We need a three-pole low-voltage knife disconnector, with one handle a pole, for the people who build our customers' switchboards. Their fitters switch the load off elsewhere. They then open each phase by hand and want to see the break before they touch anything. Plan on 5,000 a year. It sits open (IP00) on an upright panel in a locked indoor cabinet, and the fitters wear insulating gloves.

Ratings are 1000 V AC, 50 Hz, 1000 A continuous and 20 kA for one second, duty AC-20 to IEC 60947-3. Keep at least 12 mm clearance and 20 mm creepage, between poles and to earthed steel. I want a visible gap of at least 25 mm. A knife must stay where it's left and never drop closed. Normal hand force should be under 150 N a pole. A 300 N haul at the middle of the grip mustn't bend anything.

The boards already exist. The panel has M10 bolts, 274 mm apart across and 172 mm in height. Busbars come at 80 mm pitch, with the upper and lower hole rows 262 mm apart and their back faces 62 mm off the panel. They have 17 mm holes for M16, and some customers stack two 10 mm bars. An inner cover sits 240 mm off the panel while the board is live. With that cover off there's 420 mm to the cabinet door, and an open knife has to fit in that. We also need somewhere to bolt an M10 earth lug. One person lifts the unit into place, so keep it under 10 kg.

# The design

**What the ratings turn into**

"Up" counts from mid-height and "out" from the panel.

- Continuous current: I aim for at most 3.5 A/mm² in the long copper sections, so about 290 mm² a pole.
- Short circuit: 20 kA in 300 mm² is 67 A/mm², which heats copper by about 26 K in one second. The 40 kA peak pushes neighbouring poles sideways with 2×10⁻⁷ × 40,000² / 0.08 × 0.12 = 480 N.
- Hard pull: 300 N acts about 226 mm from the pivot, so 68 Nm reaches the open stop.
- Never opened under load, so there is no arc chute.

**Choosing the layout**

| Question | Chosen | Alternative | Why it loses |
|---|---|---|---|
| Moving conductor | Two 40 × 4 blades astride a tongue | One 40 × 8 blade in jaws | Same copper, but 96 mm of cooling perimeter instead of 176 |
| Base | Three equal insulators on tie rods | One moulding for all poles | Needs a tool about 220 mm wide; the stack uses one small tool 15,000 times a year |
| Handle | Upright, tilted 19° | Straight out | From the blades' front at 126, screw head, washer, tab and a 107 handle reach 244 mm; the cover is at 240 |
| Hinge pressure | Dished washers | Plain nut and washer | Wear of 0.1 mm a side would release a rigid clamp |

Closed, the handles reach 212 mm off the panel. Open, they reach 366 mm. That leaves about 50 mm before the door, so I cannot buy a much lighter pull with a longer lever.

**Getting 1000 A through**

Terminal bars are 50 × 6 (300 mm², 3.3 A/mm²). The blade pair has 320 mm² (3.1 A/mm²). Holes make short necks that run higher, and the copper around them draws that heat away. The copper weighs about 4 kg, so larger sections would soon use up the 10 kg.

Each bar carries an upright 6 mm tongue, 51 mm wide at its root. Its tenon passes through the bar, is staked and brazed, and keys into a groove in the insulator. The 480 N fault load puts 240 N on each tongue, 44 mm above the bar. That gives about 46 MPa at the root. Brazing softens the copper there, so its yield has to be measured on a brazed sample, and the root thickened if it falls short.

In a fault the two blades carry parallel currents and pull together onto the tongues.

**Pressing the blades without locking them**

At the upper tongue, two 3 mm wire clips squeeze the pair with an estimated 100 N each. At the hinge, two dished washers give about 830 N. One turn of the M6 nut past touching is 1 mm, or 0.5 mm a washer, and a second nut locks it.

One blade is riveted tight to the lever. The other slides on the lever pins, so both faces seat on a tongue from 5.6 to 6.1 mm thick. Off the tongue, the pins' collars keep the blades 5.6 mm apart at the lever pins. The contact tongue's nose is bevelled to 3.6 mm at its edge, so it can spread them again.

Pull to open, taking friction at a dry 0.3: (2 × 0.3 × 200 N × 90 mm + 2 × 0.3 × 830 N × 10 mm) / 226 mm ≈ 70 N. Closing must also spread the blades up the 12° bevel: tan(12° + 16.7°) = 0.55 replaces the first 0.3, which gives about 110 N.

**Stops and the 300 N haul**

Closed, the lever's back edge meets the contact tongue. Open, at 48°, a pin between the blades lands in a cradle under the hinge tongue's hooked head. It sits 22 mm from the pivot, so it takes 68 Nm / 22 mm = 3.1 kN.

- Hook, 5.1 mm deep at its tip: even with the whole load in shear there, 3,080 / (5.1 × 6) = 101 MPa, equivalent to about 175 in tension; hard copper yields at 250.
- Lever, 33 × 4 less a pin hole: about 102 MPa.
- Handle tab, in twist: 3 × 17,250 / (32 × 4²) = 101 MPa shear, before counting its gusset.
- Contact screws: up to about 950 N each.
- Worst foot: about 500 N, giving 207 MPa against 235.

**Keeping 1000 V off the frame**

The outer bar's edge and the side plate's edge are 7 mm apart sideways and 10 mm in depth, so 12.2 mm in a straight line. A laminate barrier stands between them, so the shortest path in air is about 16 mm, round its ends. Tie rods run in insulating sleeves. A relief 4 mm long and 2 mm deep under each bar lengthens the surface path to an estimated 22 mm.

The levers are live. The handle has a 63 mm guard, and 6 mm of solid moulding covers its insert. A finger behind the grip would come within 12 mm of a bare bolt end, so a silicone cap 2 mm thick is pushed over each upper terminal's nut and bolt end. It is 29 mm deep to suit one 10 mm busbar; for two, the fitter cuts 10 mm off its skirt.

**Pieces and how they are made**

| Piece | Material | Process and what it asks |
|---|---|---|
| Insulator, handle | BMC | Compression moulded over brass inserts; draft, and cores or splits for side openings |
| Spacer | PA6-GF30 V0 | Injection moulded; cored to even walls |
| Barrier | G10 laminate | Drilled and routed; plain outline |
| Sleeve | Filament-wound GRP | Sawn from tube |
| Terminal cap | Silicone rubber | Compression moulded with its bore 1 mm narrower than the nut; stretches over it |
| Bars, tongues | Copper ETP, tinned | Stamped, staked, brazed, then tinned as one |
| Blades | Copper ETP, bare | Stamped; plain contact faces |
| Side plate, foot | S235, zinc | Stamped; holes clear of bends |
| Lever | S355, zinc | Blanked, then tab and gusset pressed |
| Pins | C10C, zinc | Cold headed |
| Clips | Spring steel, zinc | Wire bent past their fitted shape |
| Dished washers | Spring steel, zinc | Stamped, coned, hardened, pressed flat once |

Bought: M6 tie rods, screws, bolts, nuts, washers, moulding inserts and the M10 weld nut for the earth bolt. The M16 × 55 terminal bolts take 20 mm of busbar and end 37 mm from the grip.

**Building it**

1. Stake, braze and tin the contacts; key them into the insulators and screw them down.
2. Weld the earth nut to one side plate before plating.
3. Stack insulators, spacers, barriers, plates and feet on the sleeved rods; tighten on a flat table.
4. Fit the terminal hardware and push the caps over the upper nuts. They come off again while the busbars are bolted on.
5. Rivet each knife over a gauge, with its stop pin inside, and spring on the clips.
6. Grease the contact faces, push the knife over its tongues, and fit the pivot bolt, washers and nuts. Torque the contact screws with the knife closed; those under the clips need a crowfoot wrench.
7. Screw on the handles and fit the earth bolt.

**Checked against the brief**

| Target | Verdict |
|---|---|
| 1000 A continuous | To be tested; about 38 W a pole estimated |
| 20 kA, 1 s | Heating and side load worked out; to be tested |
| AC-20 to IEC 60947-3 | Not shown yet; the standard's type tests must be passed before release |
| Clearance 12 mm | Met, about 16 in air at the outer bars; 12.2 straight through the barrier; between poles 80 − 2 × 26.6 = 26.8, at the pivot bolts' ends |
| Creepage 20 mm | To steel, estimated 22; to be measured. Between poles met, as the bars are 80 − 50 = 30 apart |
| Gap 25 mm | Met, about 33 between blade and tongue |
| Stays put, never drops closed | Met by calculation: friction about 1.7 Nm, even at a greased 0.1, against 0.7 Nm of weight, which acts towards open |
| Under 150 N | To be tested; about 70 to open and 110 to close estimated |
| 300 N haul | Listed parts stay below yield; whole unit to be proof-pulled |
| Panel and busbar interfaces | Met: 274 × 172, 80 pitch, 262 rows, 62 out, two 10 mm bars |
| 240 closed, 420 open | Met, 212 and 366 |
| M10 earth lug | Met, up to 6 thick |
| Under 10 kg | Met, 9.0 |

**What I accept, and what must still change**

- The levers are live, and a 25 mm finger behind the grip leaves only 12 mm to the terminal bolt under its cap. Gloves stay necessary.
- The device has no lock of its own, and the cabinet door can't serve while it stands open for work. So a means of padlocking every knife open, without bridging the break, must be added before release. This need is missed, and the model has nothing for it. I still have to work out where a shackle can hold the blades to the hinge tongue at 48°, how much copper its holes may take, and how the padlock keeps 12 mm from the next pole and from earthed steel.
- Tie rod ends stand beside the panel bolts, so those need a ring spanner.
- The bare copper contacts need cleaning and greasing, and the pivot nuts need resetting at service.

design.py (build123d, millimetres) builds the pieces and their assembly, and ends with product, the parts list, where each made piece names the folder of its shop programs. Its other words: bodies: what moves as one, the first standing still; joins: how the copies of a body hold; joints: a tree, each at 0 in the pose drawn; holds_by: the pair that keeps a setting, or hand, or load; stops: copies that meet at the end of a range; order: each copy with the way it comes from, and how far; show: about six seconds of the product at work; stands: false if it is held, hung or bolted down; mounted: what a wall, door or bench holds; yearly: how many are made in a year; spec: the ratings, loads, sizes and flows of such a product.

FILE: design.py
"""Three-pole open knife disconnector, 1000 V, 1000 A, with one handle a pole."""
from math import cos, radians, sin, tan

from build123d import *


# "up" counts from the middle of the insulators, "out" from the mounting panel.
PITCH = 80
POLES = (-PITCH, 0, PITCH)
BOTH = (-1, 1)
MID = 155  # half the length over the terminals
DRAFT = 1

# Insulators, spacers and tie rods
BLOCK_W, BLOCK_BACK, BLOCK_FRONT, BLOCK_UP, BLOCK_R = 60, 10, 56, 79, 1.5
END_UP, END_BACK, END_FRONT = 99, 14, 49
RELIEF_L, RELIEF_GAP = 4, 2  # in the shoulder under each bar
POCKET_UP, POCKET_OUT, POCKET_R = (19, 74), (13.5, 49), 2.5
WEB, RIB_W, RIB_H, RIB_END = 8, 16, 9, 25  # middle web, and ribs that bury the inserts
INSERTS = {6: (9, 13), 8: (12, 20)}  # blind brass inserts by thread: across flats and long
NOTCH_R, SHAFT_OUT, WEB_HOLE = 14.5, 33, 18
ROD_UP, ROD_MID, ROD_GAP, ROD_L = 86, 31, 14, 257
ROD_OUTS = [ROD_MID + s * ROD_GAP / 2 for s in BOTH]
RODS = [(s * ROD_UP, out) for s in BOTH for out in ROD_OUTS]
SLEEVE_D, SLEEVE_WALL, SLEEVE_HOLE = 8, 0.9, 8.3  # insulating tube on each tie rod
SLEEVE_PLAY = 1.4  # between the side plates, so that the shortest stack is still clamped
SPACER_L, SPACER_H, SPACER_W, SPACER_WALL = PITCH - BLOCK_W, 25, 32, 2.5
STACK_X = PITCH + BLOCK_W / 2

# Barriers, side plates and feet
BARRIER_T, BARRIER_UP, BARRIER_OUT, BARRIER_R = 2, 100, (14, 60), 2
BARRIER_NOTCH = 22  # round the earth nut
STEEL_T, BEND_R, STEEL_R, M6_HOLE = 3, 4.5, 2, 6.6
PLATE_L, PLATE_W, PLATE_R, PLATE_HOLE = 194, 30, 4, 12.5  # the hole takes the spigot of a weld nut DIN 929 M10
FOOT_L, FOOT_H, SLOT_W, SLOT_AT = 33, 33, 11, 22
LEG_L, LEG_KINK, LEG_TIP = ROD_MID + PLATE_W / 2, 20, 16
PLATE_X = STACK_X + BARRIER_T
FOOT_X = PLATE_X + STEEL_T

# Fixed contacts
BAR_W, BAR_T, BAR_START = 50, 6, 18
BAR_FRONT = BLOCK_FRONT + BAR_T
BOLT_UP, BOLT_HOLE = 131, 17  # stud M16, for a lug or busbar with a 17 hole
CAP_DEPTH, CAP_WALL = 29, 2  # covers the upper nut and bolt end over one busbar 10 thick; cut 10 shorter for two
TONGUE_UP, TONGUE_T, TONGUE_ROOT, TONGUE_TIP, TONGUE_KINK, TONGUE_R = 47.5, 6, 51, 25, 12, 1.5
CONTACT_H, HINGE_H = 60, 70
NOSE_L, ENTRY = 11, 20  # the contact tongue's lower corner is cut to the slant of the entering blades
BEVEL, BEVEL_ANGLE = 1.2, 12  # lead-in round that nose, to spread the open blades
TENON_L, TENON_PLAY = 48, 0.2  # brazed into the bar
KEY_H, KEY_PLAY = 3, 0.2  # the tenon stands out behind the bar and keys into the insulator
RIVET_L, RIVET_W, RIVET_H = 12, 9, 2  # only its middle is riveted over, so that the seam lies open
LUG_L, LUG_W, LUG_H, LUG_PITCH = 11, 2.5, 1, 18.5
SCAR_H, SCAR_DEPTH = 5, 0.5  # where the staking punch shaves each lug from the tongue
SCREWS = [(TONGUE_UP + a * 15, b * 17) for a in BOTH for b in BOTH]
SCREW_HOLE = 6.4

# Knife
PIVOT, PIVOT_HOLE, SWING = Vector(-TONGUE_UP, 106), 6.2, 48  # the swing gives a break of over 30 mm
BLADE_W, BLADE_T, BLADE_UP, BLADE_CORNER = 40, 4, (-63, 58), 8
LEAD_FROM, LEAD = 14, 1  # chamfers that lead the blades onto the tongue
FREE_GAP = TONGUE_T - 0.4  # the pins' collars hold the open blades this far apart
PINS, PIN_HOLE, PIN_HEAD, PIN_DIMPLE = [(-7.5, 116), (8.5, 116)], 6, 7.5, 1
PIN_D, PIN_BARREL, PIN_COLLAR = PIN_HOLE - 0.1, 8, 10
PIN_LIFT = 0.1  # play of the floating blade under the pins' heads
STOP_ARM, STOP_HOLE = 22, 6
STOP_D, STOP_COLLAR = STOP_HOLE - 0.2, 9
STOP_AT = PIVOT + (STOP_ARM, 0)
PIVOT_H = PIVOT.Y - BAR_FRONT
CRADLE = Vector(STOP_ARM, 0).rotate(Axis.Z, SWING) + (0, PIVOT_H)  # the open stop
KNIFE_X = TONGUE_T / 2 + BLADE_T
CLIP_UPS, CLIP_OUT, CLIP_HOLE = (34, 50), 132, 5
CLIP_WIRE, CLIP_R, CLIP_BEND, CLIP_DEPTH, CLIP_FREE = 3, 15, 6, 28, 8
SEATS, SEAT_D, SEAT_DEPTH = [(up, CLIP_OUT - CLIP_DEPTH) for up in CLIP_UPS], 3.5, 0.6
CLIP_TIP = KNIFE_X - SEAT_DEPTH
DISH_D, DISH_H = 25, 1.9
DISH_TOP, DISH_HOLE, DISH_T, DISH_SQUEEZE = 7.5, 6.4, 0.8, 0.5
PIVOT_X = KNIFE_X + DISH_H - DISH_SQUEEZE
PIVOT_HEADS = (-1, -1, 1)  # the nuts of the outer poles face inward

# Lever and handle
LEVER_T = 4
LEVER_BACK, LEVER_FRONT = BAR_FRONT + CONTACT_H + 0.1, 159  # its back edge on the tongue is the closed stop
TAIL_END, TAIL_FRONT, FRONT_RAMP = -16.5, 140, (15, 39)
TAIL_BACK, BACK_RAMP = 107, (28, 34)  # between the blades
LEVER_TAIL = [(FRONT_RAMP[1], LEVER_FRONT), (FRONT_RAMP[0], TAIL_FRONT), (TAIL_END, TAIL_FRONT),
              (TAIL_END, TAIL_BACK), (BACK_RAMP[0], TAIL_BACK), (BACK_RAMP[1], LEVER_BACK)]
HANDLE_AT, TILT, ARM_W = Vector(113, 157), 19, 32
TAB_L, HANDLE_X = 28, 15
VEE_AT, VEE_SLOPE, VEE_FLANK, VEE_R = 20, 16, 30, 1  # gusset pressed into the tab's bend
GRIP_H, GRIP_TOP, GRIP_ROOT, GUARD_D, GUARD_T, GUARD_RIM = 107, 43, 32, 63, 8, 6.5
BORE_TOP, BORE_ROOT, M8_HOLE, HANDLE_R = 22, 18, 8.4, 2.5
FLOOR = INSERTS[8][1] + 6  # the bore is blind: solid insulation covers the live insert

ON_FLOOR = (Align.CENTER, Align.CENTER, Align.MIN)


def side(x, up=0, out=0, way=1):
    """A place whose x runs up and whose z runs along the tie rods."""
    return Plane((x, -out, MID + up), x_dir=(0, 0, way), z_dir=(way, 0, 0)).location


def front(x, up, out, way=1):
    """A place whose x runs up and whose z stands off the panel."""
    return Plane((x, -out, MID + up), x_dir=(0, 0, 1), z_dir=(0, -way, 0)).location


def arm(along, across):
    """A point of the lever, from the handle's seat along and across its axis."""
    return tuple(HANDLE_AT + Vector(along, across).rotate(Axis.Z, TILT))[:2]


def lever_outline(reach):
    """The lever's corners, with its arm ending at reach from the handle's seat."""
    def elbow(across, out):
        return arm((out - arm(0, across)[1]) / sin(radians(TILT)), across)
    half = ARM_W / 2
    return [*LEVER_TAIL, elbow(-half, LEVER_BACK), arm(reach, -half), arm(reach, half), elbow(half, LEVER_FRONT)]


def tongue_outline(hinge):
    """A tongue's corners about the middle of its root; the hinge tongue's head reaches over the stop pin."""
    root, tip, foot, tenon = TONGUE_ROOT / 2, TONGUE_TIP / 2, TENON_L / 2, BAR_T + KEY_H
    head = [*HOOK, (-tip, HINGE_H)] if hinge else [(tip, CONTACT_H), *NOSE]
    return [(-root, 0), (-foot, 0), (-foot, -tenon), (foot, -tenon), (foot, 0), (root, 0),
            (root, TONGUE_KINK), *head, (-root, TONGUE_KINK)]


def rounded(x, y):
    """A tongue's corners above the bar are round, but for those that the cradle takes away."""
    return y > 1 and (Vector(x, y) - CRADLE).length > STOP_COLLAR


HOOK = [(STOP_ARM - STOP_COLLAR / 2 - 0.5, PIVOT_H), (CRADLE.X - STOP_COLLAR / 2 + 0.4, CRADLE.Y - 1.5),
        (CRADLE.X, CRADLE.Y), (CRADLE.X, HINGE_H)]  # clear of the stop pin's path, into the cradle and over it
NOSE = [(NOSE_L - TONGUE_TIP / 2, CONTACT_H), (-TONGUE_TIP / 2 - 1, CONTACT_H - (NOSE_L + 1) * tan(radians(ENTRY)))]
BLADE_BACK, BLADE_FRONT = PIVOT.Y - BLADE_W / 2, PIVOT.Y + BLADE_W / 2
BLADE_OUTLINE = [(BLADE_UP[1], BLADE_BACK), (BLADE_UP[1], BLADE_FRONT),
                 (BLADE_UP[0] + BLADE_CORNER, BLADE_FRONT), (BLADE_UP[0], BLADE_FRONT - BLADE_CORNER),
                 (BLADE_UP[0], BLADE_BACK + BLADE_CORNER), (BLADE_UP[0] + BLADE_CORNER, BLADE_BACK)]
TAB = Plane((*arm(0, 0), HANDLE_X), x_dir=(0, 0, 1), z_dir=Vector(1, 0).rotate(Axis.Z, TILT))
INSERT_SEATS = [Location((s * up, BLOCK_FRONT, x), (90, 0, 0)) for s in BOTH for up, x in SCREWS]


def insulator_block():
    """The insulator's outside, with draft both ways from the front of its ends."""
    def lean(up, out):
        return up - abs(out - END_FRONT) * tan(radians(DRAFT)), out
    half = [lean(BLOCK_UP, BLOCK_BACK), lean(BLOCK_UP, END_BACK), lean(END_UP, END_BACK),
            (END_UP, END_FRONT), (BLOCK_UP, END_FRONT), lean(BLOCK_UP, BLOCK_FRONT)]
    with BuildPart() as block:
        with BuildSketch():
            Polygon(*half, *[(-up, out) for up, out in reversed(half)], align=None)
            fillet([v for v in vertices() if abs(v.X) < END_UP - 0.1], BLOCK_R)
        extrude(amount=BLOCK_W / 2, both=True)
    return block.part


def insulator_cores():
    """What is open to one side: two pockets, the waist and the tie rod holes."""
    face = Plane.XY.offset(BLOCK_W / 2)
    with BuildPart() as cores:
        with BuildSketch(face):
            with Locations(*[(s * sum(POCKET_UP) / 2, sum(POCKET_OUT) / 2) for s in BOTH]):
                RectangleRounded(POCKET_UP[1] - POCKET_UP[0], POCKET_OUT[1] - POCKET_OUT[0], POCKET_R)
            with Locations((0, SHAFT_OUT / 2)):
                SlotCenterToCenter(SHAFT_OUT, 2 * NOTCH_R, rotation=90)
        extrude(amount=-(BLOCK_W - WEB) / 2, taper=DRAFT / 2)
        with BuildSketch():
            with Locations(*[(s * up, POCKET_OUT[1]) for s in BOTH for up, x in SCREWS if x > 0]):
                RectangleRounded(RIB_W, 2 * RIB_H, 2 * BLOCK_R)
        extrude(amount=RIB_END, taper=DRAFT / 2, mode=Mode.SUBTRACT)
        for spots, d in ((RODS, SLEEVE_HOLE), ([(0, SHAFT_OUT)], WEB_HOLE)):
            with Locations(*spots):
                Cone(d / 2, d / 2 + BLOCK_W / 2 * tan(radians(DRAFT / 2)), BLOCK_W / 2, align=ON_FLOOR)
    return cores.part


def insert_body(d):
    """An insert's outside: a hexagon against turning, with a groove against pulling out."""
    flats, length = INSERTS[d]
    with BuildPart() as body:
        with BuildSketch(Plane.XY, Plane.XY.offset(0.65 * length)):
            RegularPolygon(flats / 2, 6, major_radius=False)
        extrude(amount=0.35 * length)
        Cylinder(flats / 2 - 0.6, length, align=ON_FLOOR)
    return body.part


def insulator_body():
    block, cores = insulator_block(), insulator_cores()
    seats = [Plane((s * TONGUE_UP, BLOCK_FRONT, 0), x_dir=(1, 0, 0), z_dir=(0, 1, 0)) for s in BOTH]
    with BuildPart() as body:
        add(block)
        add(cores, mode=Mode.SUBTRACT)
        mirror(cores, about=Plane.XY, mode=Mode.SUBTRACT)
        with BuildSketch(*seats):  # keyways hold both tongues in line and take the torque of the terminal nuts
            RectangleRounded(TENON_L + 3, TONGUE_T + KEY_PLAY, 1)
        extrude(amount=-KEY_H - 0.5, taper=DRAFT / 2, mode=Mode.SUBTRACT)
        chamfer(edges(Select.LAST).group_by(Axis.Y)[-1], 0.5)
        with BuildSketch(*seats):  # room for the rivet heads
            RectangleRounded(RIVET_L + 4, RIVET_W + 3, BLOCK_R)
        extrude(amount=-RIVET_H - 0.5, taper=5, mode=Mode.SUBTRACT)
        with BuildSketch(Plane.XZ.offset(-BLOCK_FRONT)):  # reliefs lengthen the creepage from the bars to the earthed frame
            with GridLocations(2 * BLOCK_UP, 0, 2, 1):
                RectangleRounded(2 * RELIEF_L, BAR_W + 2 * RELIEF_GAP, BLOCK_R)
        extrude(amount=RELIEF_GAP, taper=DRAFT, mode=Mode.SUBTRACT)
    return body.part


def make_insulator():
    body, insert = insulator_body(), insert_body(6)
    with BuildPart() as insulator:
        add(body)
        with Locations(*INSERT_SEATS):
            add(insert, mode=Mode.SUBTRACT)
    return insulator.part


def make_spacer():
    depth, slope = SPACER_L - SPACER_WALL, tan(radians(DRAFT / 2))
    bore, boss = SLEEVE_HOLE / 2, SLEEVE_HOLE / 2 + 2
    with BuildPart() as spacer:
        with BuildSketch():
            RectangleRounded(SPACER_H, SPACER_W, BLOCK_R)
        extrude(amount=SPACER_L, taper=DRAFT / 2)
        with BuildSketch():  # cored out from one end, round two tubes and a rib
            RectangleRounded(SPACER_H - 2 * SPACER_WALL, SPACER_W - 2 * SPACER_WALL, 1)
        extrude(amount=depth, taper=DRAFT / 2, mode=Mode.SUBTRACT)
        with BuildSketch(Plane.XY.offset(depth)):
            Rectangle(1.5 * SPACER_WALL, SPACER_W - SPACER_WALL)
        extrude(amount=-depth, taper=DRAFT / 2)
        with GridLocations(0, ROD_GAP, 1, 2):
            Cone(boss, boss + depth * slope, depth, align=ON_FLOOR)
            Cone(bore + SPACER_L * slope, bore, SPACER_L, align=ON_FLOOR, mode=Mode.SUBTRACT)
    return spacer.part


def make_sleeve():
    with BuildPart() as sleeve:
        Cylinder(SLEEVE_D / 2, 2 * PLATE_X - SLEEVE_PLAY)
        Hole(SLEEVE_D / 2 - SLEEVE_WALL)
    return sleeve.part


def make_barrier():
    with BuildPart() as barrier:
        with BuildSketch():
            with Locations((0, sum(BARRIER_OUT) / 2)):
                RectangleRounded(2 * BARRIER_UP, BARRIER_OUT[1] - BARRIER_OUT[0], BARRIER_R)
            with Locations(*RODS):
                Circle(SLEEVE_HOLE / 2, mode=Mode.SUBTRACT)
            with Locations((0, SHAFT_OUT / 2)):
                SlotCenterToCenter(SHAFT_OUT, BARRIER_NOTCH, rotation=90, mode=Mode.SUBTRACT)
        extrude(amount=BARRIER_T)
    return barrier.part


def make_side_plate():
    with BuildPart() as plate:
        with BuildSketch():
            with Locations((0, ROD_MID)):
                RectangleRounded(PLATE_L, PLATE_W, PLATE_R)
            with Locations(*RODS):
                Circle(M6_HOLE / 2, mode=Mode.SUBTRACT)
            with Locations((0, SHAFT_OUT)):
                Circle(PLATE_HOLE / 2, mode=Mode.SUBTRACT)
        extrude(amount=STEEL_T)
    return plate.part


def make_foot():
    """x runs along the bend, y up the leg and z out along the sole."""
    half, tip = FOOT_H / 2, LEG_TIP / 2
    with BuildPart() as foot:
        with BuildSketch(Plane.YZ):
            Polygon((0, 0), (LEG_L, 0), (LEG_L, STEEL_T), (STEEL_T, STEEL_T), (STEEL_T, FOOT_L), (0, FOOT_L), align=None)
            fillet(vertices().sort_by_distance((STEEL_T, STEEL_T))[0], BEND_R)
            fillet(vertices().sort_by_distance((0, 0))[0], BEND_R + STEEL_T)
        extrude(amount=half, both=True)
        with BuildSketch():
            Polygon((-half, 0), (half, 0), (half, LEG_KINK), (tip, LEG_L), (-tip, LEG_L), (-half, LEG_KINK), align=None)
            with Locations(*[(0, out) for out in ROD_OUTS]):
                Circle(M6_HOLE / 2, mode=Mode.SUBTRACT)
        extrude(amount=FOOT_L, mode=Mode.INTERSECT)
        with BuildSketch(Plane.XZ):  # M10 panel bolts pass the tie rods and seat in the slots' ends, 274 apart
            with Locations((0, FOOT_L)):
                SlotCenterToCenter(2 * (FOOT_L - SLOT_AT), SLOT_W, rotation=90)
        extrude(amount=-STEEL_T, mode=Mode.SUBTRACT)
    return foot.part


def make_terminal_bar():
    with BuildPart() as bar:
        with BuildSketch():
            with Locations(((BAR_START + MID) / 2, 0)):
                Rectangle(MID - BAR_START, BAR_W)
            with Locations((BOLT_UP, 0)):
                Circle(BOLT_HOLE / 2, mode=Mode.SUBTRACT)
            with Locations(*SCREWS):
                Circle(SCREW_HOLE / 2, mode=Mode.SUBTRACT)
            with Locations((TONGUE_UP, 0)):
                Rectangle(TENON_L + TENON_PLAY, TONGUE_T + TENON_PLAY, mode=Mode.SUBTRACT)
        extrude(amount=BAR_T)
    return bar.part


def tongue_plate(hinge):
    with BuildPart() as plate:
        with BuildSketch():
            Polygon(*tongue_outline(hinge), align=None)
            fillet(vertices().filter_by(lambda v: rounded(v.X, v.Y)), TONGUE_R)
            if hinge:
                with Locations((0, PIVOT_H)):
                    Circle(PIVOT_HOLE / 2, mode=Mode.SUBTRACT)
                with Locations(CRADLE):
                    Circle(STOP_COLLAR / 2, mode=Mode.SUBTRACT)
        extrude(amount=TONGUE_T / 2, both=True)
        for slant in () if hinge else (0, ENTRY):
            with BuildSketch(Plane(Location(NOSE[0], slant) * Plane.YZ.location)):
                Polygon((0, TONGUE_T / 2 - BEVEL), (0, TONGUE_T / 2), (-BEVEL / tan(radians(BEVEL_ANGLE)), TONGUE_T / 2), align=None)
                mirror(about=Plane.XZ)
            extrude(amount=TONGUE_ROOT / 2, both=True, mode=Mode.SUBTRACT)
    return plate.part


def staked_tongue(hinge):
    """A tongue as set in its bar: lugs staked down on the front, the tenon's middle riveted over behind."""
    plate = tongue_plate(hinge)
    with BuildPart() as tongue:
        with Locations((0, LUG_H / 2)), GridLocations(LUG_PITCH, 0, 3, 1):
            Box(LUG_L, LUG_H, TONGUE_T + 2 * LUG_W)
        chamfer(edges().filter_by(Axis.X).group_by(Axis.Y)[-1], LUG_H / 2)
        add(plate)
        with Locations(*[(0, LUG_H + SCAR_H / 2, s * TONGUE_T / 2) for s in BOTH]), GridLocations(LUG_PITCH, 0, 3, 1):
            Box(LUG_L, SCAR_H, 2 * SCAR_DEPTH, mode=Mode.SUBTRACT)
        with Locations((0, -BAR_T - KEY_H / 2)):
            Box(RIVET_L, KEY_H, TONGUE_T, mode=Mode.SUBTRACT)
        with Locations((0, -BAR_T - RIVET_H / 2)):
            Box(RIVET_L, RIVET_H, RIVET_W)
    return tongue.part


def make_contact_tongue():
    return staked_tongue(hinge=False)


def make_hinge_tongue():
    return staked_tongue(hinge=True)


def blade_plate(outside):
    """Clip seats and countersinks lie in the outer face, on the side that outside gives; the contact face is plain."""
    sides, tip = [(BLADE_UP[1], BLADE_BACK - LEAD), (BLADE_UP[1], BLADE_FRONT + LEAD)], [(BLADE_UP[1] + LEAD, PIVOT.Y)]
    with BuildPart() as blade:
        with BuildSketch():
            Polygon(*BLADE_OUTLINE, align=None)
            for spot, d in ((PIVOT, PIVOT_HOLE), (STOP_AT, STOP_HOLE)):
                with Locations(spot):
                    Circle(d / 2, mode=Mode.SUBTRACT)
        extrude(amount=BLADE_T / 2)
        for spots, turn in ((sides, 0), (tip, 90)):
            with BuildSketch(Plane.XY.offset(BLADE_T / 2)):
                with Locations(*spots):
                    SlotCenterToCenter(2 * (BLADE_UP[1] - LEAD_FROM), 4 * LEAD, rotation=turn)
            extrude(amount=-1.5 * LEAD, taper=45, mode=Mode.SUBTRACT)
        mirror(about=Plane.XY)
        with Locations(*[(*seat, BLADE_T / 2) for seat in SEATS]):
            Hole(SEAT_D / 2, SEAT_DEPTH)
        with Locations(*[(*pin, BLADE_T / 2) for pin in PINS]):
            CounterSinkHole(PIN_HOLE / 2, PIN_HEAD / 2, counter_sink_angle=90)
        if outside < 0:
            mirror(about=Plane.XY, mode=Mode.REPLACE)
    return blade.part


def make_blade():
    return blade_plate(outside=-1)


def make_floating_blade():
    return blade_plate(outside=1)


def lever_fold(skin, size=200):
    """The room within the lever's bend and gusset, out to skin beyond their inner face."""
    across = Plane(HANDLE_AT, x_dir=TAB.z_dir, z_dir=TAB.z_dir.cross(Vector(0, 0, 1)))
    root = Plane(across.location * Location((-VEE_AT, -LEVER_T / 2), VEE_SLOPE) * Plane.ZY.location)
    end, low, crest = skin - LEVER_T, LEVER_T / 2 - skin, VEE_R + LEVER_T - skin
    peak = crest / cos(radians(VEE_FLANK)) - VEE_R
    with BuildPart() as fold:
        with BuildSketch(across):
            with Locations((end, low)):
                Rectangle(size, size / 4, align=(Align.MAX, Align.MIN))
            fillet(vertices().sort_by_distance((end, low))[0], BEND_R + skin)
        extrude(amount=size / 4, both=True)
        with BuildSketch(root):
            Polygon((0, peak), *[(s * ARM_W, peak - ARM_W * tan(radians(VEE_FLANK))) for s in BOTH], align=None)
            fillet(vertices().sort_by(Axis.Y)[-1], crest)
        extrude(amount=2 * VEE_AT, both=True, mode=Mode.SUBTRACT)
    return fold.part


def make_lever():
    outer, inner = lever_fold(LEVER_T), lever_fold(0)
    with BuildPart() as lever:
        with BuildSketch():
            Polygon(*lever_outline(LEVER_T), align=None)
            fillet(vertices(), STEEL_R)
            with Locations(*PINS):
                Circle(PIN_BARREL / 2, mode=Mode.SUBTRACT)
            with Locations(*[(up, CLIP_OUT) for up in CLIP_UPS]):
                Circle(CLIP_HOLE / 2, mode=Mode.SUBTRACT)
        extrude(amount=TAB_L, both=True)
        add(outer, mode=Mode.INTERSECT)
        add(inner, mode=Mode.SUBTRACT)
        with Locations(TAB):
            Hole(M8_HOLE / 2, LEVER_T)
    return lever.part


def pin_end(d, length, edge=0.3):
    """Half the section of a pin's chamfered end, at length from its middle."""
    return [(d / 2, length - edge), (d / 2 - edge, length), (0, length)]


def pin_profile(left, right):
    """Half the section of a pin, from its two halves, each given from the middle outward."""
    return [(r, -z) for r, z in reversed(left)] + right


def revolved_pin(profile):
    with BuildPart() as pin:
        with BuildSketch(Plane.XZ):
            Polygon(*profile, align=None)
        revolve(axis=Axis.Z)
    return pin.part


def make_lever_pin():
    """As set: upset in the lever between two collars, riveted tight in the left blade and flared loosely over the right one."""
    def half(collar, d, end):
        return [(PIN_BARREL / 2, LEVER_T / 2), (PIN_COLLAR / 2, LEVER_T / 2), (PIN_COLLAR / 2, collar), (d / 2, collar),
                (d / 2, end - (PIN_HEAD - d) / 2), (PIN_HEAD / 2, end), (PIN_DIMPLE, end), (0, end - PIN_DIMPLE)]
    return revolved_pin(pin_profile(half(TONGUE_T / 2, PIN_HOLE, KNIFE_X), half(FREE_GAP - TONGUE_T / 2, PIN_D, KNIFE_X + PIN_LIFT)))


def stop_pin_profile():
    half = pin_end(STOP_COLLAR, FREE_GAP / 2)[:2] + [(STOP_D / 2, FREE_GAP / 2)] + pin_end(STOP_D, KNIFE_X + 1)
    return pin_profile(half, half)


def make_stop_pin():
    return revolved_pin(stop_pin_profile())


def make_contact_clip():
    """As it sits on the blades; free, its bow is bent CLIP_FREE degrees further."""
    with BuildPart() as clip:
        with BuildLine() as path:
            FilletPolyline((CLIP_TIP, -CLIP_DEPTH), (CLIP_R, -CLIP_DEPTH), (CLIP_R, -CLIP_R), radius=CLIP_BEND)
            CenterArc((0, -CLIP_R), CLIP_R, 0, 180)
            FilletPolyline((-CLIP_R, -CLIP_R), (-CLIP_R, -CLIP_DEPTH), (-CLIP_TIP, -CLIP_DEPTH), radius=CLIP_BEND)
        with BuildSketch(Plane((CLIP_TIP, -CLIP_DEPTH, 0), z_dir=(1, 0, 0))):
            Circle(CLIP_WIRE / 2)
        sweep(path=path.wire())
    return clip.part


def make_dished_washer():
    """A preset disc spring to DIN 2092, at its free height. The pivot nut is set one turn past touching and locked:
    that flattens each by DISH_SQUEEZE and gives about 830 N, which 0.1 of wear a side lowers by an eighth."""
    under = [(DISH_HOLE / 2, DISH_H - DISH_T), (DISH_TOP / 2, DISH_H - DISH_T), (DISH_D / 2, 0)]
    with BuildPart() as washer:
        with BuildSketch(Plane.XZ):
            Polygon(*under, *[(r, z + DISH_T) for r, z in reversed(under)], align=None)
        revolve(axis=Axis.Z)
    return washer.part


def handle_body():
    with BuildPart() as body:
        with BuildSketch(Plane.XZ):
            Polygon((0, 0), (GUARD_D / 2, 0), (GUARD_D / 2, GUARD_RIM), (GRIP_ROOT / 2, GUARD_T), (GRIP_TOP / 2, GRIP_H),
                    (BORE_TOP / 2, GRIP_H), (BORE_ROOT / 2, FLOOR), (0, FLOOR), align=None)
            fillet(vertices().filter_by(lambda v: v.X > GRIP_ROOT / 2 + 1), HANDLE_R)
            fillet(vertices().sort_by_distance((BORE_ROOT / 2, FLOOR))[0], HANDLE_R)
            fillet(vertices().sort_by_distance((GRIP_ROOT / 2, GUARD_T))[0], 1)
        revolve(axis=Axis.Z)
    return body.part


def make_handle():
    body, insert = handle_body(), insert_body(8)
    with BuildPart() as handle:
        add(body)
        add(insert, mode=Mode.SUBTRACT)
    return handle.part


def make_terminal_cap():
    """A soft cap that grips the flats of an upper terminal's nut and ends on its bolt.
    As stretched over the nut; free, its bore is 1 narrower across flats."""
    with BuildPart() as cap:
        with BuildSketch():
            RegularPolygon(FLATS[16] / 2 + CAP_WALL, 6, major_radius=False)
        extrude(amount=CAP_DEPTH + CAP_WALL)
        chamfer(edges().group_by(Axis.Z)[-1], CAP_WALL / 2)
        with BuildSketch():
            RegularPolygon(FLATS[16] / 2, 6, major_radius=False)
        extrude(amount=CAP_DEPTH, mode=Mode.SUBTRACT)
    return cap.part


# Standard parts, by thread size
CONTACT_SCREW_L, HANDLE_SCREW_L = 16, 20
TERMINAL_BOLT_L = 55  # takes two busbars 10 thick, and ends over 37 from the grip
EARTH_BOLT_L = 25  # clamps a lug M10, up to 6 thick, on the right side plate
PIVOT_BOLT_L, PIVOT_THREAD = 35, 18  # the full thread begins beyond the far blade
INSERT_FLOOR = 1.5
WELD_NUT_FLATS, WELD_NUT_H, WELD_NUT_SPIGOT = 17, 8, 1.2
FLATS, HEAD_H, NUT_H = {6: 10, 8: 13, 10: 16, 16: 24}, {6: 4, 8: 5.3, 10: 6.4, 16: 10}, {6: 5.2, 16: 14.8}
WASHER_ID, WASHER_OD, WASHER_T = {6: 6.4, 10: 10.5, 16: 17}, {6: 12, 10: 20, 16: 30}, {6: 1.6, 10: 2, 16: 3}
LOCK_ID, LOCK_OD = {6: 6.1, 8: 8.1, 10: 10.2, 16: 16.2}, {6: 11.8, 8: 14.8, 10: 18.1, 16: 27.4}
LOCK_B, LOCK_T = {6: 2.5, 8: 3, 10: 3.5, 16: 5}, {6: 1.6, 8: 2, 10: 2.2, 16: 3.5}


def hexagon(flats, height):
    with BuildPart() as blank:
        Cylinder(0.58 * flats, height, align=ON_FLOOR)
        chamfer(edges().filter_by(GeomType.CIRCLE), 0.07 * flats)
        with BuildSketch():
            RegularPolygon(flats / 2, 6, major_radius=False)
        extrude(amount=height, mode=Mode.INTERSECT)
    return blank.part


def make_rod(d, length):
    with BuildPart() as rod:
        Cylinder(d / 2, length, align=(Align.CENTER, Align.CENTER, Align.MAX))
        chamfer(edges().sort_by(Axis.Z)[0], d / 10)
    return rod.part


def make_bolt(d, length):
    return hexagon(FLATS[d], HEAD_H[d]) + make_rod(d, length)


def make_nut(d):
    return hexagon(FLATS[d], NUT_H[d]) - Cylinder(d / 2, 3 * NUT_H[d])


def make_insert(d):
    body = insert_body(d)
    with BuildPart() as insert:
        add(body)
        Cylinder(d / 2, INSERTS[d][1] - INSERT_FLOOR, align=ON_FLOOR, mode=Mode.SUBTRACT)
    return insert.part


def make_earth_nut():
    body = hexagon(WELD_NUT_FLATS, WELD_NUT_H)
    with BuildPart() as nut:
        add(body)
        Cylinder(PLATE_HOLE / 2 - 0.05, 2 * WELD_NUT_SPIGOT)
        Hole(10 / 2)
    return nut.part


def make_washer(d):
    with BuildPart() as washer:
        Cylinder(WASHER_OD[d] / 2, WASHER_T[d], align=ON_FLOOR)
        Hole(WASHER_ID[d] / 2)
    return washer.part


def make_lock_washer(d):
    with BuildPart() as washer:
        Cylinder(LOCK_OD[d] / 2, LOCK_T[d], align=ON_FLOOR)
        Hole(LOCK_OD[d] / 2 - LOCK_B[d])
        with Locations(Location((LOCK_OD[d] / 2, 0, LOCK_T[d] / 2), (30, 0, 0))):  # the slanting split
            Box(LOCK_OD[d] / 2, 0.12 * LOCK_B[d] + 0.1, 4 * LOCK_T[d], mode=Mode.SUBTRACT)
    return washer.part


if __name__ == "__main__":
    insulator, spacer, sleeve, barrier, foot = make_insulator(), make_spacer(), make_sleeve(), make_barrier(), make_foot()
    bar, contact_tongue, hinge_tongue = make_terminal_bar(), make_contact_tongue(), make_hinge_tongue()
    blade, floating_blade, plate = make_blade(), make_floating_blade(), make_side_plate()
    lever, lever_pin, stop_pin = make_lever(), make_lever_pin(), make_stop_pin()
    clip, dish, handle, cap = make_contact_clip(), make_dished_washer(), make_handle(), make_terminal_cap()
    rod, contact_screw, handle_screw = make_rod(6, ROD_L), make_bolt(6, CONTACT_SCREW_L), make_bolt(8, HANDLE_SCREW_L)
    pivot_bolt, terminal_bolt = make_bolt(6, PIVOT_BOLT_L), make_bolt(16, TERMINAL_BOLT_L)
    nut, washer = {d: make_nut(d) for d in NUT_H}, {d: make_washer(d) for d in WASHER_T}
    lock, insert = {d: make_lock_washer(d) for d in LOCK_T}, {d: make_insert(d) for d in INSERTS}

    bars = [front(x, 0, BLOCK_FRONT) * Rot(Z=turn) for x in POLES for turn in (180, 0)]
    screws = [at * Pos(*spot) for at in bars for spot in SCREWS]
    terminals = [at * Pos(BOLT_UP, 0, BAR_T) for at in bars]
    behind = [at * Pos(BOLT_UP, 0) * Rot(X=180) for at in bars]
    rod_ends = [side(s * (FOOT_X + STEEL_T), *spot, s) for s in BOTH for spot in RODS]
    pivots = [side(x, PIVOT.X, PIVOT.Y, -head) for x, head in zip(POLES, PIVOT_HEADS)]
    tabs = [side(x) * TAB.location for x in POLES]
    under_tabs = [at * Pos(Z=-LEVER_T) * Rot(X=180) for at in tabs]
    earth = side(FOOT_X, 0, SHAFT_OUT)

    assembly = Compound(children=[
        *[side(x) * insulator for x in POLES],  # Insulator
        *[side(x) * seat * insert[6] for x in POLES for seat in INSERT_SEATS],  # Contact insert
        *[side(s * (PITCH - SPACER_L) / 2, e * ROD_UP, ROD_MID, s) * spacer for s in BOTH for e in BOTH],  # Spacer
        *[side(s * STACK_X, way=s) * barrier for s in BOTH],  # Barrier
        *[side(s * PLATE_X, way=s) * plate for s in BOTH],  # Side plate
        *[side(s * FOOT_X, e * ROD_UP, way=s) * foot for s in BOTH for e in BOTH],  # Foot
        *[side(0, *spot) * sleeve for spot in RODS],  # Sleeve
        *[side(ROD_L / 2, *spot) * rod for spot in RODS],  # Tie rod
        *[at * washer[6] for at in rod_ends],  # Rod washer
        *[at * Pos(Z=WASHER_T[6]) * lock[6] for at in rod_ends],  # Rod lock washer
        *[at * Pos(Z=WASHER_T[6] + LOCK_T[6]) * nut[6] for at in rod_ends],  # Rod nut
        earth * Pos(Z=-STEEL_T) * Rot(X=180) * make_earth_nut(),  # Earth nut-1
        earth * washer[10],  # Earth washer-1
        earth * Pos(Z=WASHER_T[10]) * lock[10],  # Earth lock washer-1
        earth * Pos(Z=WASHER_T[10] + LOCK_T[10]) * make_bolt(10, EARTH_BOLT_L),  # Earth bolt-1
        *[at * bar for at in bars],  # Terminal bar
        *[side(x, TONGUE_UP, BAR_FRONT) * contact_tongue for x in POLES],  # Contact tongue
        *[side(x, -TONGUE_UP, BAR_FRONT) * hinge_tongue for x in POLES],  # Hinge tongue
        *[at * Pos(Z=BAR_T) * contact_screw for at in screws],  # Contact screw
        *[at * Pos(Z=WASHER_T[16]) * terminal_bolt for at in behind],  # Terminal bolt
        *[at * washer[16] for at in behind + terminals],  # Terminal washer
        *[at * Pos(Z=WASHER_T[16]) * lock[16] for at in terminals],  # Terminal lock washer
        *[at * Pos(Z=WASHER_T[16] + LOCK_T[16]) * nut[16] for at in terminals],  # Terminal nut
        *[at * Pos(Z=TERMINAL_BOLT_L - WASHER_T[16] - BAR_T - CAP_DEPTH) * cap for at in terminals[1::2]],  # Terminal cap
        *[side(x - (TONGUE_T + BLADE_T) / 2) * blade for x in POLES],  # Blade
        *[side(x + (TONGUE_T + BLADE_T) / 2) * floating_blade for x in POLES],  # Floating blade
        *[side(x) * lever for x in POLES],  # Lever
        *[side(x, *spot) * lever_pin for x in POLES for spot in PINS],  # Lever pin
        *[side(x, STOP_AT.X, STOP_AT.Y) * stop_pin for x in POLES],  # Stop pin
        *[side(x, up, CLIP_OUT) * Rot(Y=90) * clip for x in POLES for up in CLIP_UPS],  # Contact clip
        *[at * Rot(X=turn) * Pos(Z=KNIFE_X) * dish for at in pivots for turn in (180, 0)],  # Dished washer
        *[at * Rot(X=180) * Pos(Z=PIVOT_X) * pivot_bolt for at in pivots],  # Pivot bolt
        *[at * Pos(Z=PIVOT_X) * washer[6] for at in pivots],  # Pivot washer
        *[at * Pos(Z=PIVOT_X + WASHER_T[6] + n * NUT_H[6]) * Rot(Z=30 * n) * nut[6] for at in pivots for n in (0, 1)],  # Pivot nut
        *[at * handle for at in tabs],  # Handle
        *[at * insert[8] for at in tabs],  # Handle insert
        *[at * lock[8] for at in under_tabs],  # Handle lock washer
        *[at * Pos(Z=LOCK_T[8]) * Rot(Z=30) * handle_screw for at in under_tabs],  # Handle screw
    ])


def copies(name, count, lot=0):
    """The names of one lot of count copies."""
    return [f"{name}-{lot * count + n + 1}" for n in range(count)]


def put(names, way, travel=40):
    return {"put": names, "from": list(way), "travel": travel}


FRONT, REAR, RIGHT = Vector(0, -1, 0), Vector(0, 1, 0), Vector(1, 0, 0)
HANDLE_WAY = Vector(0, -sin(radians(TILT)), cos(radians(TILT)))


def pole_steps(p):
    """Each tongue is staked and brazed into its bar, and the pair is tinned, keyed into the insulator and screwed down."""
    steps = [{"put": copies("Contact insert", 8, p)}, put(copies("Insulator", 1, p), REAR)]
    for k, tongue in enumerate(("Hinge tongue", "Contact tongue"), 2 * p):
        steps += [{"group": f"contact {k + 1}", "steps": [{"put": copies("Terminal bar", 1, k)}, put(copies(tongue, 1, p), FRONT)]},
                  put([f"@contact {k + 1}"], FRONT)]
    return {"group": f"pole {p + 1}", "steps": [*steps, put(copies("Contact screw", 8, p), FRONT)]}


def stack_steps(k, plate):
    """One side of the stack, from the middle pole outward."""
    lots = [copies("Spacer", 2, k), [f"@pole {2 * k + 1}"], copies("Barrier", 1, k), [plate], copies("Foot", 2, k),
            *(copies(name, 4, k) for name in ("Rod washer", "Rod lock washer", "Rod nut"))]
    return [put(lot, RIGHT * BOTH[k], 120) for lot in lots]


def knife_steps(p):
    """The knife is riveted on a gauge, its four contact faces get contact grease, and it is pushed over both tongues and bolted.
    The contact screws take their full torque and thread lock with the knife closed; then it gets its handle."""
    n, dishes, nuts = p + 1, copies("Dished washer", 2, p), copies("Pivot nut", 2, p)
    head = RIGHT * PIVOT_HEADS[p]
    aside = [{"put": [f"Lever-{n}"]}, put(copies("Lever pin", 2, p), -RIGHT), put([f"Blade-{n}"], -RIGHT),
             put([f"Stop pin-{n}"], RIGHT), put([f"Floating blade-{n}"], RIGHT),
             # Each clip is fed through its hole in the lever, swung over the blades and sprung into its seats
             *({"put": [clip], "along": f"Lever-{n}"} for clip in copies("Contact clip", 2, p))]
    return [{"group": f"knife {n}", "steps": aside}, put([f"@knife {n}"], FRONT, 60),
            put(dishes[:1], head, 10), put([f"Pivot bolt-{n}"], head), put(dishes[1:], -head, 22),
            *(put([name], -head, 22) for name in (f"Pivot washer-{n}", *nuts)),
            {"group": f"handle {n}", "steps": [{"put": [f"Handle insert-{n}"]}, put([f"Handle-{n}"], HANDLE_WAY)]},
            put([f"@handle {n}"], HANDLE_WAY), *(put([f"{name}-{n}"], -HANDLE_WAY, 22) for name in ("Handle lock washer", "Handle screw"))]


def made(folder, material, finish, **more):
    return {"folder": folder, "material": material, "finish": finish, **more}


def lock_washer(d, grams):
    return {"bought": f"spring lock washer M{d}, DIN 127 B, {LOCK_ID[d]} x {LOCK_OD[d]} x {LOCK_T[d]}",
            "material": "zinc steel", "finish": "zinc steel", "grams": grams}


def thread(d, pitch, start, end, male=False):
    return [{"male": male, "d": d, "pitch": pitch, "from": [0, 0, start], "to": [0, 0, end]}]


def blind_insert(d, pitch, grams):
    flats, length = INSERTS[d]
    return {"bought": f"blind hexagon insert for moulding in, M{d} x {length}, {flats} across flats", "material": "brass C360",
            "finish": "brass", "grams": grams, "threads": thread(d, pitch, 0, length - INSERT_FLOOR)}


KNIFE = {"Blade": 1, "Floating blade": 1, "Lever": 1, "Lever pin": 2, "Stop pin": 1, "Contact clip": 2, "Dished washer": 2,
         "Pivot bolt": 1, "Pivot washer": 1, "Pivot nut": 2, "Handle": 1, "Handle insert": 1, "Handle screw": 1, "Handle lock washer": 1}
BLADES = ("Blade", "Floating blade")
NUMBERS = (1, 2, 3)

product = {
    "name": "Three-pole knife disconnector 1000 V 1000 A",
    "yearly": 5000,
    "pieces": {
        "Insulator": made("insulator", "BMC", "#c4c2bc plastic"),
        "Spacer": made("spacer", "PA6-GF30 V0", "#cfc594 plastic"),
        "Barrier": made("barrier", "G10 laminate", "#d2b35a plastic"),
        "Side plate": made("side_plate", "mild steel S235", "zinc steel"),
        "Foot": made("foot", "mild steel S235", "zinc steel"),
        "Sleeve": made("sleeve", "filament-wound GRP", "#d2b35a plastic"),
        # Bars, tongues and blades are of hard-drawn copper R290, which yields at 250 MPa
        "Terminal bar": made("terminal_bar", "copper ETP", "tin"),
        "Contact tongue": made("contact_tongue", "copper ETP", "tin", set=True),
        "Hinge tongue": made("hinge_tongue", "copper ETP", "tin", set=True),
        "Blade": made("blade", "copper ETP", "copper"),
        "Floating blade": made("floating_blade", "copper ETP", "copper"),
        "Lever": made("lever", "structural steel S355", "zinc steel"),  # the cold-forming grade S355MC
        "Lever pin": made("lever_pin", "cold-heading steel C10C", "zinc steel", set=True),
        "Stop pin": made("stop_pin", "cold-heading steel C10C", "zinc steel"),
        "Contact clip": made("contact_clip", "spring steel", "zinc steel"),
        "Dished washer": made("dished_washer", "spring steel", "zinc steel", flexible=True),
        "Handle": made("handle", "BMC", "#e4e6e4 plastic"),
        "Terminal cap": made("terminal_cap", "silicone rubber", "#b4472e plastic", flexible=True),
        "Tie rod": {"bought": f"ROD M6x{ROD_L}"},
        "Earth bolt": {"bought": f"ISO4017 M10x{EARTH_BOLT_L}"},
        "Earth nut": {"bought": "hexagon weld nut DIN 929 M10", "material": "mild steel S235", "finish": "zinc steel", "grams": 12,
                      "threads": thread(10, 1.5, -WELD_NUT_SPIGOT, WELD_NUT_H)},
        "Earth washer": {"bought": "ISO7089 M10"},
        "Earth lock washer": lock_washer(10, 2.5),
        "Contact insert": blind_insert(6, 1, 4.3),
        "Contact screw": {"bought": f"ISO4017 M6x{CONTACT_SCREW_L}"},
        "Pivot bolt": {"bought": f"hexagon bolt ISO 4014 M6 x {PIVOT_BOLT_L}, class 8.8", "material": "bolt steel 23MnB4", "finish": "zinc steel",
                       "grams": 10, "threads": thread(6, 1, PIVOT_THREAD - PIVOT_BOLT_L, -PIVOT_BOLT_L, male=True)},
        "Terminal bolt": {"bought": f"ISO4017 M16x{TERMINAL_BOLT_L}"},
        "Handle screw": {"bought": f"ISO4017 M8x{HANDLE_SCREW_L}"},
        **{f"{use} nut": {"bought": "ISO4032 M6"} for use in ("Rod", "Pivot")},
        **{f"{use} washer": {"bought": "ISO7089 M6"} for use in ("Rod", "Pivot")},
        "Rod lock washer": lock_washer(6, 0.9),
        "Handle insert": blind_insert(8, 1.25, 12),
        "Handle lock washer": lock_washer(8, 1.6),
        "Terminal nut": {"bought": "ISO4032 M16"},
        "Terminal washer": {"bought": "ISO7089 M16"},
        "Terminal lock washer": lock_washer(16, 9.2),
    },
    "bodies": {"base": [], **{f"knife {n}": [c for name, count in KNIFE.items() for c in copies(name, count, n - 1)] for n in NUMBERS}},
    "joins": [
        # Torch brazed at 700 C with silver-copper-phosphorus filler CuP 284, which needs no flux, and tinned afterwards.
        # Cooled jaws keep the tongue's head and the terminal pad hard.
        *[[f"Hinge tongue-{n}", f"Terminal bar-{2 * n - 1}", how] for n in NUMBERS for how in ("stake", "solder")],
        *[[f"Contact tongue-{n}", f"Terminal bar-{2 * n}", how] for n in NUMBERS for how in ("stake", "solder")],
        *[[pin, f"{name}-{n}", "stake"] for n in NUMBERS for pin in copies("Lever pin", 2, n - 1) for name in ("Lever", *BLADES)],
        *[[clip, f"{name}-{n}", "snap"] for n in NUMBERS for clip in copies("Contact clip", 2, n - 1) for name in BLADES],
        *[[f"Insulator-{n}", insert, "overmould"] for n in NUMBERS for insert in copies("Contact insert", 8, n - 1)],
        *[[f"Handle-{n}", f"Handle insert-{n}", "overmould"] for n in NUMBERS],
        *[[f"Terminal cap-{n}", f"Terminal nut-{2 * n}", "snap"] for n in NUMBERS],  # stretched over the upper nuts
        ["Earth nut-1", "Side plate-2", "weld"],  # projection welded before plating
    ],
    # The dished washers press both blades on the hinge tongue; that friction holds a knife at any angle.
    "joints": [{"name": f"open {n}", "type": "hinge", "on": "base", "moves": f"knife {n}", "at": [x, -PIVOT.Y, MID + PIVOT.X],
                "axis": [1, 0, 0], "range": [0, SWING], "holds_by": [f"Floating blade-{n}", f"Hinge tongue-{n}"]} for n, x in zip(NUMBERS, POLES)],
    "stops": [
        *[{"joint": f"open {n}", "at": 0, "between": [f"Lever-{n}", f"Contact tongue-{n}"]} for n in NUMBERS],
        *[{"joint": f"open {n}", "at": SWING, "between": [f"Stop pin-{n}", f"Hinge tongue-{n}"]} for n in NUMBERS],
    ],
    "order": [
        *[pole_steps(p) for p in range(3)],
        {"group": "earthed side", "steps": [{"put": ["Side plate-2"]}, put(["Earth nut-1"], -RIGHT)]},
        {"put": ["@pole 2"]}, put(copies("Sleeve", 4), RIGHT, 160), put(copies("Tie rod", 4), RIGHT, ROD_L),
        *stack_steps(0, "Side plate-1"), *stack_steps(1, "@earthed side"),
        put(copies("Terminal washer", 6), REAR), put(copies("Terminal bolt", 6), REAR, 70),
        put(copies("Terminal washer", 6, 1), FRONT, 60), put(copies("Terminal lock washer", 6), FRONT, 60),
        put(copies("Terminal nut", 6), FRONT, 60),
        put(copies("Terminal cap", 3), FRONT, 60),
        *[step for p in (1, 0, 2) for step in knife_steps(p)],
        *[put([name], RIGHT) for name in ("Earth washer-1", "Earth lock washer-1", "Earth bolt-1")],
    ],
    "show": [{"move": {f"open {n}": angle}, "seconds": 1} for angle in (SWING, 0) for n in NUMBERS],
    "stands": False,
    "mounted": copies("Foot", 4),
    "spec": {
        "volts": 1000, "amps": 1000, "hz": 50, "ka": 20, "watts_lost": 115, "ip": 0, "grams": 9000,  # open (IP00), for a locked cabinet
        "loads": [{"joint": "open 2", "newtons": 343},
                  {"on": "Blade-2", "newtons": 480, "way": [1, 0, 0]}],  # between poles, at 40 kA peak
        "mates": [[bolt, "stud M16"] for bolt in copies("Terminal bolt", 6)] + [[foot, "panel slot 11"] for foot in copies("Foot", 4)],
    },
}
